**Product**
A flanged copper sputtering target: the plate that gives off copper in a coating chamber for 300 mm wafers. It is also the chamber's lid and the floor of its water cooling.

**Who needs it**
Chip makers laying copper seed and wiring films. They exchange the target when it is worn, so they buy it again and again.

**Goals**
- 2,000 a year; mid-priced. Purity comes before price.
- At least 99.999% copper; no flakes falling on the wafer.
- 1,500 kWh of life at 20 kW.
- At most 46 kg, for the hoist.
- Spent copper can be refined again.

**Duty**
- Hangs face down: vacuum below, water at 2 bar gauge above.
- No permanent bend, new or worn; bow at most 1.5 mm when worn.
- 1e-8 mbar base pressure; 20 to 100 °C, bake-out included.
- The seal can be leak tested with helium from the rim.

**Must fit the machine** (diameters about the axis, angles from one screw, counter-clockwise seen from the chamber)
- Outside diameter 530 mm; new face 25 mm from the cover.
- Glass-fibre water cover: 16 M5 cap screws with washers, put in from the chamber side, evenly spaced on 515 mm, 4 kN each. Pins 8 g6 at 78.75° and 6 g6 at 258.75°, same circle. Water seal between 470 and 500 mm.
- The target fits one way only.
- Flat alumina insulator below carries the lid out to its rim; no screw head may touch it.
- O-ring AS568-388 (481.4 × 5.33 mm) seals on the insulator and stays in place when the lid is turned over.
- Earthed shield, made for a 445 mm face with sides leaning out 15°, stands 1.5 to 3 mm off. Its edge comes close to the flange at 472 mm.
- Ten M5 threads on 519 mm: at 60° and 120° (each ±3.1°), and at 210° and 330° (each 0 and ±3.1°). Four lifting lugs use them from the front; two power leads use the middle ones of the threes from the back.

The designer's answer:

**What the lid has to carry**

Water at 2 bar gauge above and vacuum below put 3 bar across the plate. Over a 495 mm seal circle that is 0.3 × π × 495² / 4 = 58 kN. The plate must carry this while it gets thinner. Heat is the milder load: 20 kW over a 445 mm face is 0.13 W/mm², which drops about 8 K through 25 mm of copper (0.13 × 25 / 0.39).

**1. One piece of copper, not a bonded pair**

The alternative is a pure copper face bonded to a stronger copper-alloy back, sharing the same 25 mm. It would carry the pressure better. It also adds a large bond to make and inspect, and it mixes two metals in the scrap that is to be refined. I choose one piece of oxygen-free (OFHC) copper, ordered at 99.9999% purity with grain up to 80 µm. The price is a soft middle, which the check returns to.

**2. A raised face on a 12 mm flange**

A plain disc of 530 × 25 mm weighs 49 kg, over the hoist limit, and has no side for the shield to surround. A 12 mm flange brings the target to 41 kg. That thickness takes a sunk screw head with at least 5.3 mm of copper behind it, or a 7.5 mm thread insert below a recess.

The side leans 15° as the shield asks, with 2 mm radii at face and root. At 472 mm a groove 8 mm wide and 2 mm deep gives the shield's edge room and catches stray copper.

**3. Retired at 6 mm of mean wear**

- As a plain plate supported at the seal, the new target sees 1.25 × 0.3 × 247.5² / 25² = 37 MPa.
- Worn to 19 mm it sees 64 MPa. Annealed copper yields at about 70 MPa.
- At 10 mm of wear it would see 102 MPa, so running on is not allowed.

Six millimetres off the face is 8.3 kg of copper. To last 1,500 kWh the target may lose at most 5.6 g per kWh.

**4. Soft face, hard rim**

The face stays annealed, at 55 to 70 HV, so that it sputters evenly. The screws need something harder: 4 kN on the 55 mm² under a washer is 73 MPa, already above the annealed yield. The rim is therefore forged cold to 90–100 HV, where I expect yield near 250 MPa.

**5. An O-ring groove that holds its ring upside down**

A rectangular groove could let the ring drop out. A dovetail with 66° flanks holds it: the mouth is 5.0 mm between the rounded lips, for a 5.33 mm cord.

- The groove is 4.1 mm deep. The cord, slightly thinned by stretch, is squeezed about 22% and fills about 87% of the groove.
- The mean diameter is 495 mm, which stretches the ring 1.7%. At the ring's free size, less than 1 mm of copper would be left between this groove and the shield groove.
- The land inside the ring is cut back 0.3 mm from the outer one. The insulator touches only the outer land, and gas has a way out.
- Twelve scallops in the inner lip let trapped gas into the vacuum. They are 2.6 mm deep, past the middle of the squeezed cord, and stop at least 1.5 mm short of the groove floor, so the sealing line stays whole.
- Two slots of the same depth, 2.5 mm wide, lead from the rim to the ring's air side for helium.

**6. Screws that are hardly pried**

Water pushing on the cover adds at most 0.2 × π × 500² / 4 / 16 = 2.5 kN per screw, below the 4 kN preload. Bowing is the other danger: as the middle sinks, the rim tilts up against the cover and levers on the screws. The back is therefore cut 0.2 mm lower outside 517 mm. It bears only 1 mm beyond the screw centres, instead of about 7 mm. The pull that this still adds to the 2.5 kN has yet to be worked out.

The counterbores are 10.5 mm wide and 6.5 mm deep. A 5 mm head on a 1 mm washer stays 0.5 mm clear of the insulator.

**7. One way round, with room to grow**

The 8 mm pin has a round H7 hole. The 6 mm pin has a radial slot, 6 H7 wide and 7.6 mm long. Turned half round, the large pin cannot enter the slot. From 20 to 100 °C the copper grows 515 × 17e-6 × 80 = 0.70 mm between the pins; the slot allows 0.8 mm.

**8. Threads used from both sides**

Lugs and leads are screwed on and off, which wears copper threads, so ten stainless wire inserts are fitted. A recess 9 mm wide and 3.5 mm deep in front puts the insert's far end at most 0.6 mm from the back, so a screw can start from either side. The two lead positions get a 12 mm spot face, because the step in the back runs under them.

**Making 2,000 a year**

- **Forging:** an annealed disc 30 mm thick has its rim pressed cold to 17 mm, a 43% reduction, with no anneal afterwards. This hardens the rim. It asks for a plain stepped shape and 2.5 mm of stock on each face.
- **Turning:** the back first, then the front in one chucking, so that face, lands and dovetail run true to each other.
- **Matt band:** side, root and shield groove get a turned scroll of 0.4 mm pitch and 0.05 mm height, so that stray copper keys on. Grit blasting would also roughen them, but can leave grit in soft copper.
- **Milling:** the back's countersinks and spot faces come before the front is turned; holes, slots and scallops follow from the front.
- **Finishing:** dovetail and water seal land are polished to Ra 0.8 µm with circular lay. Lip ends are dressed to 0.2 mm radius, and the target is cleaned for vacuum. Nothing is plated.
- **Bought:** ten wire thread inserts DIN 8140 A, M5 × 7.5, stainless.

**Order of assembly**

1. Wind the cleaned inserts in from the front; break off their tangs.
2. At the machine, hoist the target level by four lugs, one in each group of threads, onto the cover's pins, over the water seal.
3. Remove the lugs; tighten the 16 screws crosswise.
4. Press the O-ring into the dovetail, turn the lid over and lower it onto the insulator.
5. Connect leads and water, pump down, leak test, burn in.

**Check against the brief**

| Target | Verdict |
|---|---|
| 99.999% copper | Met by the order at 99.9999%; assay each billet |
| 46 kg | Met: 41 kg |
| 530 mm outside, face at 25 mm | Met |
| Water seal, 470 to 500 mm | Met: the back is unbroken out to 505 mm |
| Screws, pins, M5 threads | Met: on 515 and 519 mm, at the machine's angles |
| 1,500 kWh | To be tested; estimate 1,750 kWh |
| Bow 1.5 mm, worn | To be tested; estimate 1.1 mm |
| No permanent bend | Met when new, provided the rim reaches and keeps its hardness: 37 MPa in the middle as a plain plate, against 70, and about 50 MPa under the dovetail (37 N/mm on a 14 mm lever, 7.9 mm thick), against 250. Missed when worn: with the thin flange counted, I estimate 70 MPa in the middle, which is yield |
| 1e-8 mbar | To be tested |
| Leak test from the rim | Met: two slots |
| Ring stays in | Met: mouth 0.3 mm under the cord |
| Heads clear of insulator | Met: 0.5 mm |
| Fits one way | Met |
| 20 to 100 °C | Pins met. Screw holes have 0.25 mm a side, so target and cover must warm together: over a cold cover the farthest hole shifts 0.70 mm, a miss. The cover's growth must be worked out, and the holes widened if it lags by more than 0.25 mm; then to be tested |
| Shield gap 1.5 to 3 mm | To be tested on the machine; the wall is as the shield asks |
| No flakes | To be tested |
| Refinable | Met: one metal once the inserts are out |
| Mid price | Not costed |
| 2,000 a year | Not shown; press and machine hours to be worked out |

Worn evenly, the plate bends at its skin but does not collapse: that takes about 6 bar (6 × 70 × 19² / 4 / 247.5² = 0.62 MPa). A deeper track lowers this, by how much must be calculated from the machine's wear profile. This is what one pure metal costs, and it makes the kWh limit a safety limit. That is too much to ask of a lid under water: before release it needs a back of hard copper alloy, bonded to the pure face and strong enough to hold the pressure by itself, which the model that follows still lacks. This overturns my choice of one piece, and the spent face must then be cut off its back before it is refined. The alloy, the bond and its depth have yet to be worked out. A back as thick as the flange would see 1.25 × 0.3 × 247.5² / 12² = 160 MPa by itself, and the alloy must bear that with a margin after the heat of bonding, which must not coarsen the face's grain past 80 µm. Such a back leaves 13 mm of pure copper, and the deepest wear on the machine, not the 6 mm mean, must stop short of the bond.

Two walls are thin. About 1.1 mm separates the dovetail from the screw counterbores, with air on both sides. Outside the insert recesses 1 mm is left, and 0.5 mm at the rim chamfer, so the rim must not be knocked. Both stay open: the rim needs a guard for transport and hoisting, which isn't in the model yet, and the first piece must show that the walls survive milling. The rim's hardness must be measured on the first piece, and again after long heating at 100 °C, which can soften cold-worked copper this pure, since the screw seats depend on it.

design.py (build123d, millimetres) builds the pieces and their assembly, and ends with product, the parts list, where each made piece names the folder of its shop programs. Its other words: bodies: what moves as one, the first standing still; order: each copy with the way it comes from, and how far; stands: false if it is held, hung or bolted down; mounted: what a wall, door or bench holds; part_of: the larger machine; yearly: how many are made in a year; spec: the ratings, loads, sizes and flows of such a product.

FILE: design.py
"""One-piece copper sputtering target: cathode and lid of a PVD chamber for 300 mm wafers."""
from math import pi, radians, tan

from build123d import *


# Metal. The face stays recrystallised, so that it sputters evenly; the rim is forged cold.
# It is retired at a mean wear of 6 mm (about 1,750 kWh), when it bows 1.1 mm under load.
PURITY = 99.9999  # per cent
GRAIN_UM = 80  # at most
FACE_HV = (55, 70)
RIM_HV = (90, 100)

# Body, about z. The flat back on z = 0 is water cooled and takes the cover's seal
FLANGE_D = 530
FLANGE_T = 12
RIM_CHAMFER = 0.5
FACE_D = 445
THICKNESS = 25
WALL_ANGLE = 15  # the sidewall, from the axis
WALL_RADIUS = 2  # at the face and at the root
HEEL_D = 517  # the back bears on the cover only this far, so bowing hardly pries the bolts
HEEL_RELIEF = 0.2

# Trap groove: clears the dark-space shield and catches stray deposit.
TRAP_D = 472  # mean
TRAP_W = 8
TRAP_DEPTH = 2
TRAP_FLOOR_RADIUS = 1
TRAP_LIP_RADIUS = 0.4  # no sharp edge faces the shield

# Matt band on sidewall, root and trap, on which the deposit keys. Like a knurl, it is cut but not
# modelled. A turned scroll of Ra 12 um takes the place of grit blasting
MATT_BAND = (FACE_D / 2, (TRAP_D + TRAP_W) / 2)  # radii
SCROLL_PITCH = 0.4
SCROLL_HEIGHT = 0.05

# Vacuum seal: dovetail for the chamber's O-ring AS568-388 (481.4 x 5.33), squeezed 20 to 24%.
SEAL_D = 495  # mean
SEAL_MOUTH = 4.45  # standard for this cord, to the sharp corners; keeps it in face down
SEAL_DEPTH = 4.1
SEAL_ANGLE = 66  # flank to floor
SEAL_LIP_RADIUS = 0.4
SEAL_FLOOR_RADIUS = 0.8
LAND_RELIEF = 0.3  # the inner land stays off the insulator, so the vents stay open
SEAL_RA = 0.8  # um, with circular lay, in the dovetail and on the back's seal land

# Vent scallops in the dovetail's inner lip, and helium slots from the dovetail to the rim.
VENT_COUNT = 12  # evenly spaced
VENT_CIRCLE = 490
VENT_D = 5
VENT_DEPTH = 2.6  # opens the corner under the squeezed ring, clear of the floor
VENT_LEAN = 45  # toward the axis
SLOT_ANGLES = (163, 343)
SLOT_W = 2.5
SLOT_DEPTH = VENT_DEPTH  # opens the outer corner likewise
LIP_END_RADIUS = 0.2  # dressed by hand where scallops and slots cut the lips

# Bolts into the water cover: the machine's cap screws ISO 4762 M5, A4-80, tightened to 4 kN on
# washers ISO 7089 (10 x 1), lie sunk below the insulator's land.
BOLT_COUNT = 16
BOLT_CIRCLE = 515
BOLT_HOLE_D = 5.5  # ISO 273, medium
BOLT_SEAT_D = 10.5
BOLT_SEAT_DEPTH = 6.5
EXIT_CHAMFER = 0.5  # where bolt and lug holes leave the back

# The cover's two g6 pins enter from the back. They differ, so the target fits one way only.
PIN_D = 8  # H7, on the bolt circle
PIN_MOUTH_D = 8.4  # edge break on the front
PIN_LEAD_D = 10  # lead-in on the back
KEY_W = 6  # H7; the lower hole narrows to a radial slot for a pin of this size
KEY_L = 7.6  # lets the copper grow 0.8 between the pins
RECESS_DEPTH = 3.5  # from the front to this slot, and to the lug threads
PIN_OFFSET = 180 / BOLT_COUNT  # midway between two bolts
PIN_ANGLES = (90 - PIN_OFFSET, 270 - PIN_OFFSET)

# Lug holes, two pairs and two threes, with wire thread inserts DIN 8140 A M5 x 7.5, tangs removed.
# Four lifting lugs screw on from the front; the middle of each three takes a power lead behind.
LUG_CIRCLE = 519
LUG_RECESS_D = 9
LUG_STEP = 3.1  # degrees
LUG_GROUPS = {60: (-1, 1), 120: (-1, 1), 210: (-1, 0, 1), 330: (-1, 0, 1)}  # middle: steps
LUG_ANGLES = [middle + k * LUG_STEP for middle, steps in LUG_GROUPS.items() for k in steps]
CONTACT_ANGLES = [middle for middle, steps in LUG_GROUPS.items() if 0 in steps]
CONTACT_D = 12  # spot face, level with the heel's relief
INSERT_THREAD = 5
INSERT_PITCH = 0.8
INSERT_D = 6.04  # the tapped thread EG M5
INSERT_L = 7.5
INSERT_SUNK = 0.4  # under the recess's floor

# Load as a lid: cooling water behind and vacuum in front, over the seal's circle.
WATER_BAR = 2
LID_NEWTONS = round((WATER_BAR + 1) / 10 * pi * SEAL_D**2 / 4)


def on_circle(diameter, angles):
    """Places on the front of the flange, x pointing outward."""
    return [Rot(Z=angle) * Pos(diameter / 2, 0, FLANGE_T) for angle in angles]


def behind(places):
    """The same places on the back, z pointing out of it."""
    return [place * Pos(Z=-FLANGE_T) * Rot(X=180) for place in places]


BOLTS = on_circle(BOLT_CIRCLE, [k * 360 / BOLT_COUNT for k in range(BOLT_COUNT)])
VENTS = on_circle(VENT_CIRCLE, [k * 360 / VENT_COUNT for k in range(VENT_COUNT)])
PINS = on_circle(BOLT_CIRCLE, PIN_ANGLES)
LUGS = on_circle(LUG_CIRCLE, LUG_ANGLES)
SLOTS = on_circle(SEAL_D, SLOT_ANGLES)
ROUND_PIN, KEY_PIN = PINS
CONTACTS = behind(on_circle(LUG_CIRCLE, CONTACT_ANGLES))
BACK_MOUTHS = [  # places, hole, countersink
    (behind(BOLTS), BOLT_HOLE_D, BOLT_HOLE_D + 2 * EXIT_CHAMFER),
    (behind(LUGS), INSERT_D, INSERT_D + 2 * EXIT_CHAMFER),
    (behind(PINS), KEY_W, PIN_LEAD_D),
]


def corners(sketch, points):
    """The vertices of a sketch at the given points."""
    return [sketch.vertices().sort_by_distance(point)[0] for point in points]


def body_section():
    """Half section (r, z) of the flange and the raised face."""
    heel = [(HEEL_D / 2, 0), (HEEL_D / 2 + HEEL_RELIEF, HEEL_RELIEF)]
    rim = [(FLANGE_D / 2, HEEL_RELIEF), (FLANGE_D / 2, FLANGE_T)]
    root_r = FACE_D / 2 + (THICKNESS - FLANGE_T) * tan(radians(WALL_ANGLE))
    wall = [(root_r, FLANGE_T), (FACE_D / 2, THICKNESS)]
    with BuildSketch() as section:
        Polygon((0, 0), *heel, *rim, *wall, (0, THICKNESS), align=None)
        chamfer(corners(section, rim), RIM_CHAMFER)
        fillet(corners(section, wall), WALL_RADIUS)
    return section.face()


def trap_section():
    """Section (r, z) of the trap groove, open above the flange."""
    inner, outer = (TRAP_D - TRAP_W) / 2, (TRAP_D + TRAP_W) / 2
    land_z, floor_z, above = FLANGE_T - LAND_RELIEF, FLANGE_T - TRAP_DEPTH, FLANGE_T + 1
    lips = [(inner, FLANGE_T), (outer, land_z)]
    floor = [(inner, floor_z), (outer, floor_z)]
    with BuildSketch() as section:
        Polygon((inner - 1, above), (inner - 1, FLANGE_T), lips[0], *floor, lips[1],
                (outer + 1, land_z), (outer + 1, above), align=None)
        fillet(corners(section, lips), TRAP_LIP_RADIUS)
        fillet(corners(section, floor), TRAP_FLOOR_RADIUS)
    return section.face()


def seal_section():
    """Section (r, z) of the dovetail and the inner land's relief, open above the flange."""
    inner, outer = (SEAL_D - SEAL_MOUTH) / 2, (SEAL_D + SEAL_MOUTH) / 2
    flare = 1 / tan(radians(SEAL_ANGLE))
    land_z, floor_z, above = FLANGE_T - LAND_RELIEF, FLANGE_T - SEAL_DEPTH, FLANGE_T + 1
    lips = [(inner - LAND_RELIEF * flare, land_z), (outer, FLANGE_T)]
    floor = [(inner - SEAL_DEPTH * flare, floor_z), (outer + SEAL_DEPTH * flare, floor_z)]
    with BuildSketch() as section:
        Polygon((TRAP_D / 2, above), (TRAP_D / 2, land_z), lips[0], *floor, lips[1],
                (outer + 1, FLANGE_T), (outer + 1, above), align=None)
        fillet(corners(section, lips), SEAL_LIP_RADIUS)
        fillet(corners(section, floor), SEAL_FLOOR_RADIUS)
    return section.face()


def scallop():
    """A vent: the ball end of a leaning cutter, sunk below z = 0."""
    with BuildPart() as cutter:
        with BuildSketch(Plane.XZ):
            SlotCenterPoint((0, VENT_D / 2), (0, 0), VENT_D)
            split(bisect_by=Plane.YZ)
        revolve(axis=Axis.Z)
    return Pos(Z=VENT_D / 2 - VENT_DEPTH) * Rot(Y=-VENT_LEAN) * cutter.part


def make_target():
    body, vent = body_section(), scallop()
    grooves = [trap_section(), seal_section()]
    with BuildPart() as target:
        with BuildSketch(Plane.XZ):
            add(body)
            add(grooves, mode=Mode.SUBTRACT)
        revolve(axis=Axis.Z)
        with Locations(BOLTS):
            CounterBoreHole(BOLT_HOLE_D / 2, BOLT_SEAT_D / 2, BOLT_SEAT_DEPTH)
        with Locations(LUGS):
            CounterBoreHole(INSERT_D / 2, LUG_RECESS_D / 2, RECESS_DEPTH)
        with Locations(PINS):
            CounterSinkHole(PIN_D / 2, PIN_MOUTH_D / 2, RECESS_DEPTH, counter_sink_angle=90)
        with Locations(ROUND_PIN):
            Hole(PIN_D / 2)
        with BuildSketch(Plane(KEY_PIN)):
            SlotOverall(KEY_L, KEY_W)
        extrude(amount=-FLANGE_T, mode=Mode.SUBTRACT)
        for places, hole, mouth in BACK_MOUTHS:
            with Locations(places):
                CounterSinkHole(hole / 2, mouth / 2, counter_sink_angle=90)
        with Locations(CONTACTS):
            Hole(CONTACT_D / 2, HEEL_RELIEF)
        with Locations(SLOTS):
            Box((FLANGE_D - SEAL_D) / 2 + SLOT_W, SLOT_W, SLOT_DEPTH,
                align=(Align.MIN, Align.CENTER, Align.MAX), mode=Mode.SUBTRACT)
        with Locations(VENTS):
            add(vent, mode=Mode.SUBTRACT)
    return target.part


def make_thread_insert():
    with BuildPart() as insert:
        with BuildSketch():
            Circle(INSERT_D / 2)
            Circle(INSERT_THREAD / 2, mode=Mode.SUBTRACT)
        extrude(amount=-INSERT_L)
    return insert.part


if __name__ == "__main__":
    upright = Location((0, 0, FLANGE_D / 2), (90, 0, PIN_OFFSET))
    seats = [upright * lug * Pos(Z=-RECESS_DEPTH - INSERT_SUNK) for lug in LUGS]
    thread_insert = make_thread_insert()
    assembly = Compound(children=[
        upright * make_target(),  # Target-1
        *[seat * thread_insert for seat in seats],  # Thread insert
    ])

product = {
    "name": "Flanged copper sputtering target",
    "yearly": 2000,
    "pieces": {
        "Target": {"folder": "target", "material": "copper OFHC", "finish": "copper"},
        "Thread insert": {
            "bought": "wire thread insert DIN 8140 A M5 x 7.5, A2", "material": "stainless steel 304",
            "finish": "stainless steel", "grams": 0.4,
            "threads": [{"male": male, "d": d, "pitch": INSERT_PITCH, "from": [0, 0, 0], "to": [0, 0, -INSERT_L]}
                        for male, d in ((True, INSERT_D), (False, INSERT_THREAD))]},
    },
    "bodies": {"target": ["Target-1"]},
    "order": [
        {"put": ["Target-1"]},
        {"put": [f"Thread insert-{k + 1}" for k in range(len(LUGS))], "from": [0, -1, 0], "travel": THICKNESS},
    ],
    "part_of": "magnetron sputtering chamber",
    "stands": False,  # in use it hangs face down, screwed to the machine's water cover
    "mounted": ["Target-1"],
    "spec": {
        "size": [FLANGE_D, THICKNESS, FLANGE_D],
        "grams": 41000,
        # The flange follows the chamber maker's drawing; no public standard covers this size.
        "mates": [
            ["Target-1", f"target {FACE_D}", [0, -THICKNESS, FLANGE_D / 2], [0, -1, 0]],  # in the shield
            ["Target-1", f"PCD {BOLT_CIRCLE}"],
            ["Target-1", f"PCD {LUG_CIRCLE}"],
            ["Thread insert-1", f"M{INSERT_THREAD}"],
            ["Target-1", "O-ring dovetail AS568-388", [0, -FLANGE_T, FLANGE_D / 2], [0, -1, 0]],
            ["Target-1", "insulator land", [0, -FLANGE_T, FLANGE_D / 2], [0, -1, 0]],
            ["Target-1", "water seal land", [0, 0, FLANGE_D / 2], [0, 1, 0]],
        ],
        "vacuum": ["Target-1"],
        "mbar": 1e-8,
        "bake_c": 100,
        "wetted": ["Target-1"],
        "meets": ["Ar plasma", "cooling water"],
        "bar": WATER_BAR,
        "wafer": 300,
        "range_c": [20, 100],
        "watts": 20000,
        "loads": [{"on": "Target-1", "newtons": LID_NEWTONS, "way": [0, -1, 0]}],
    },
}
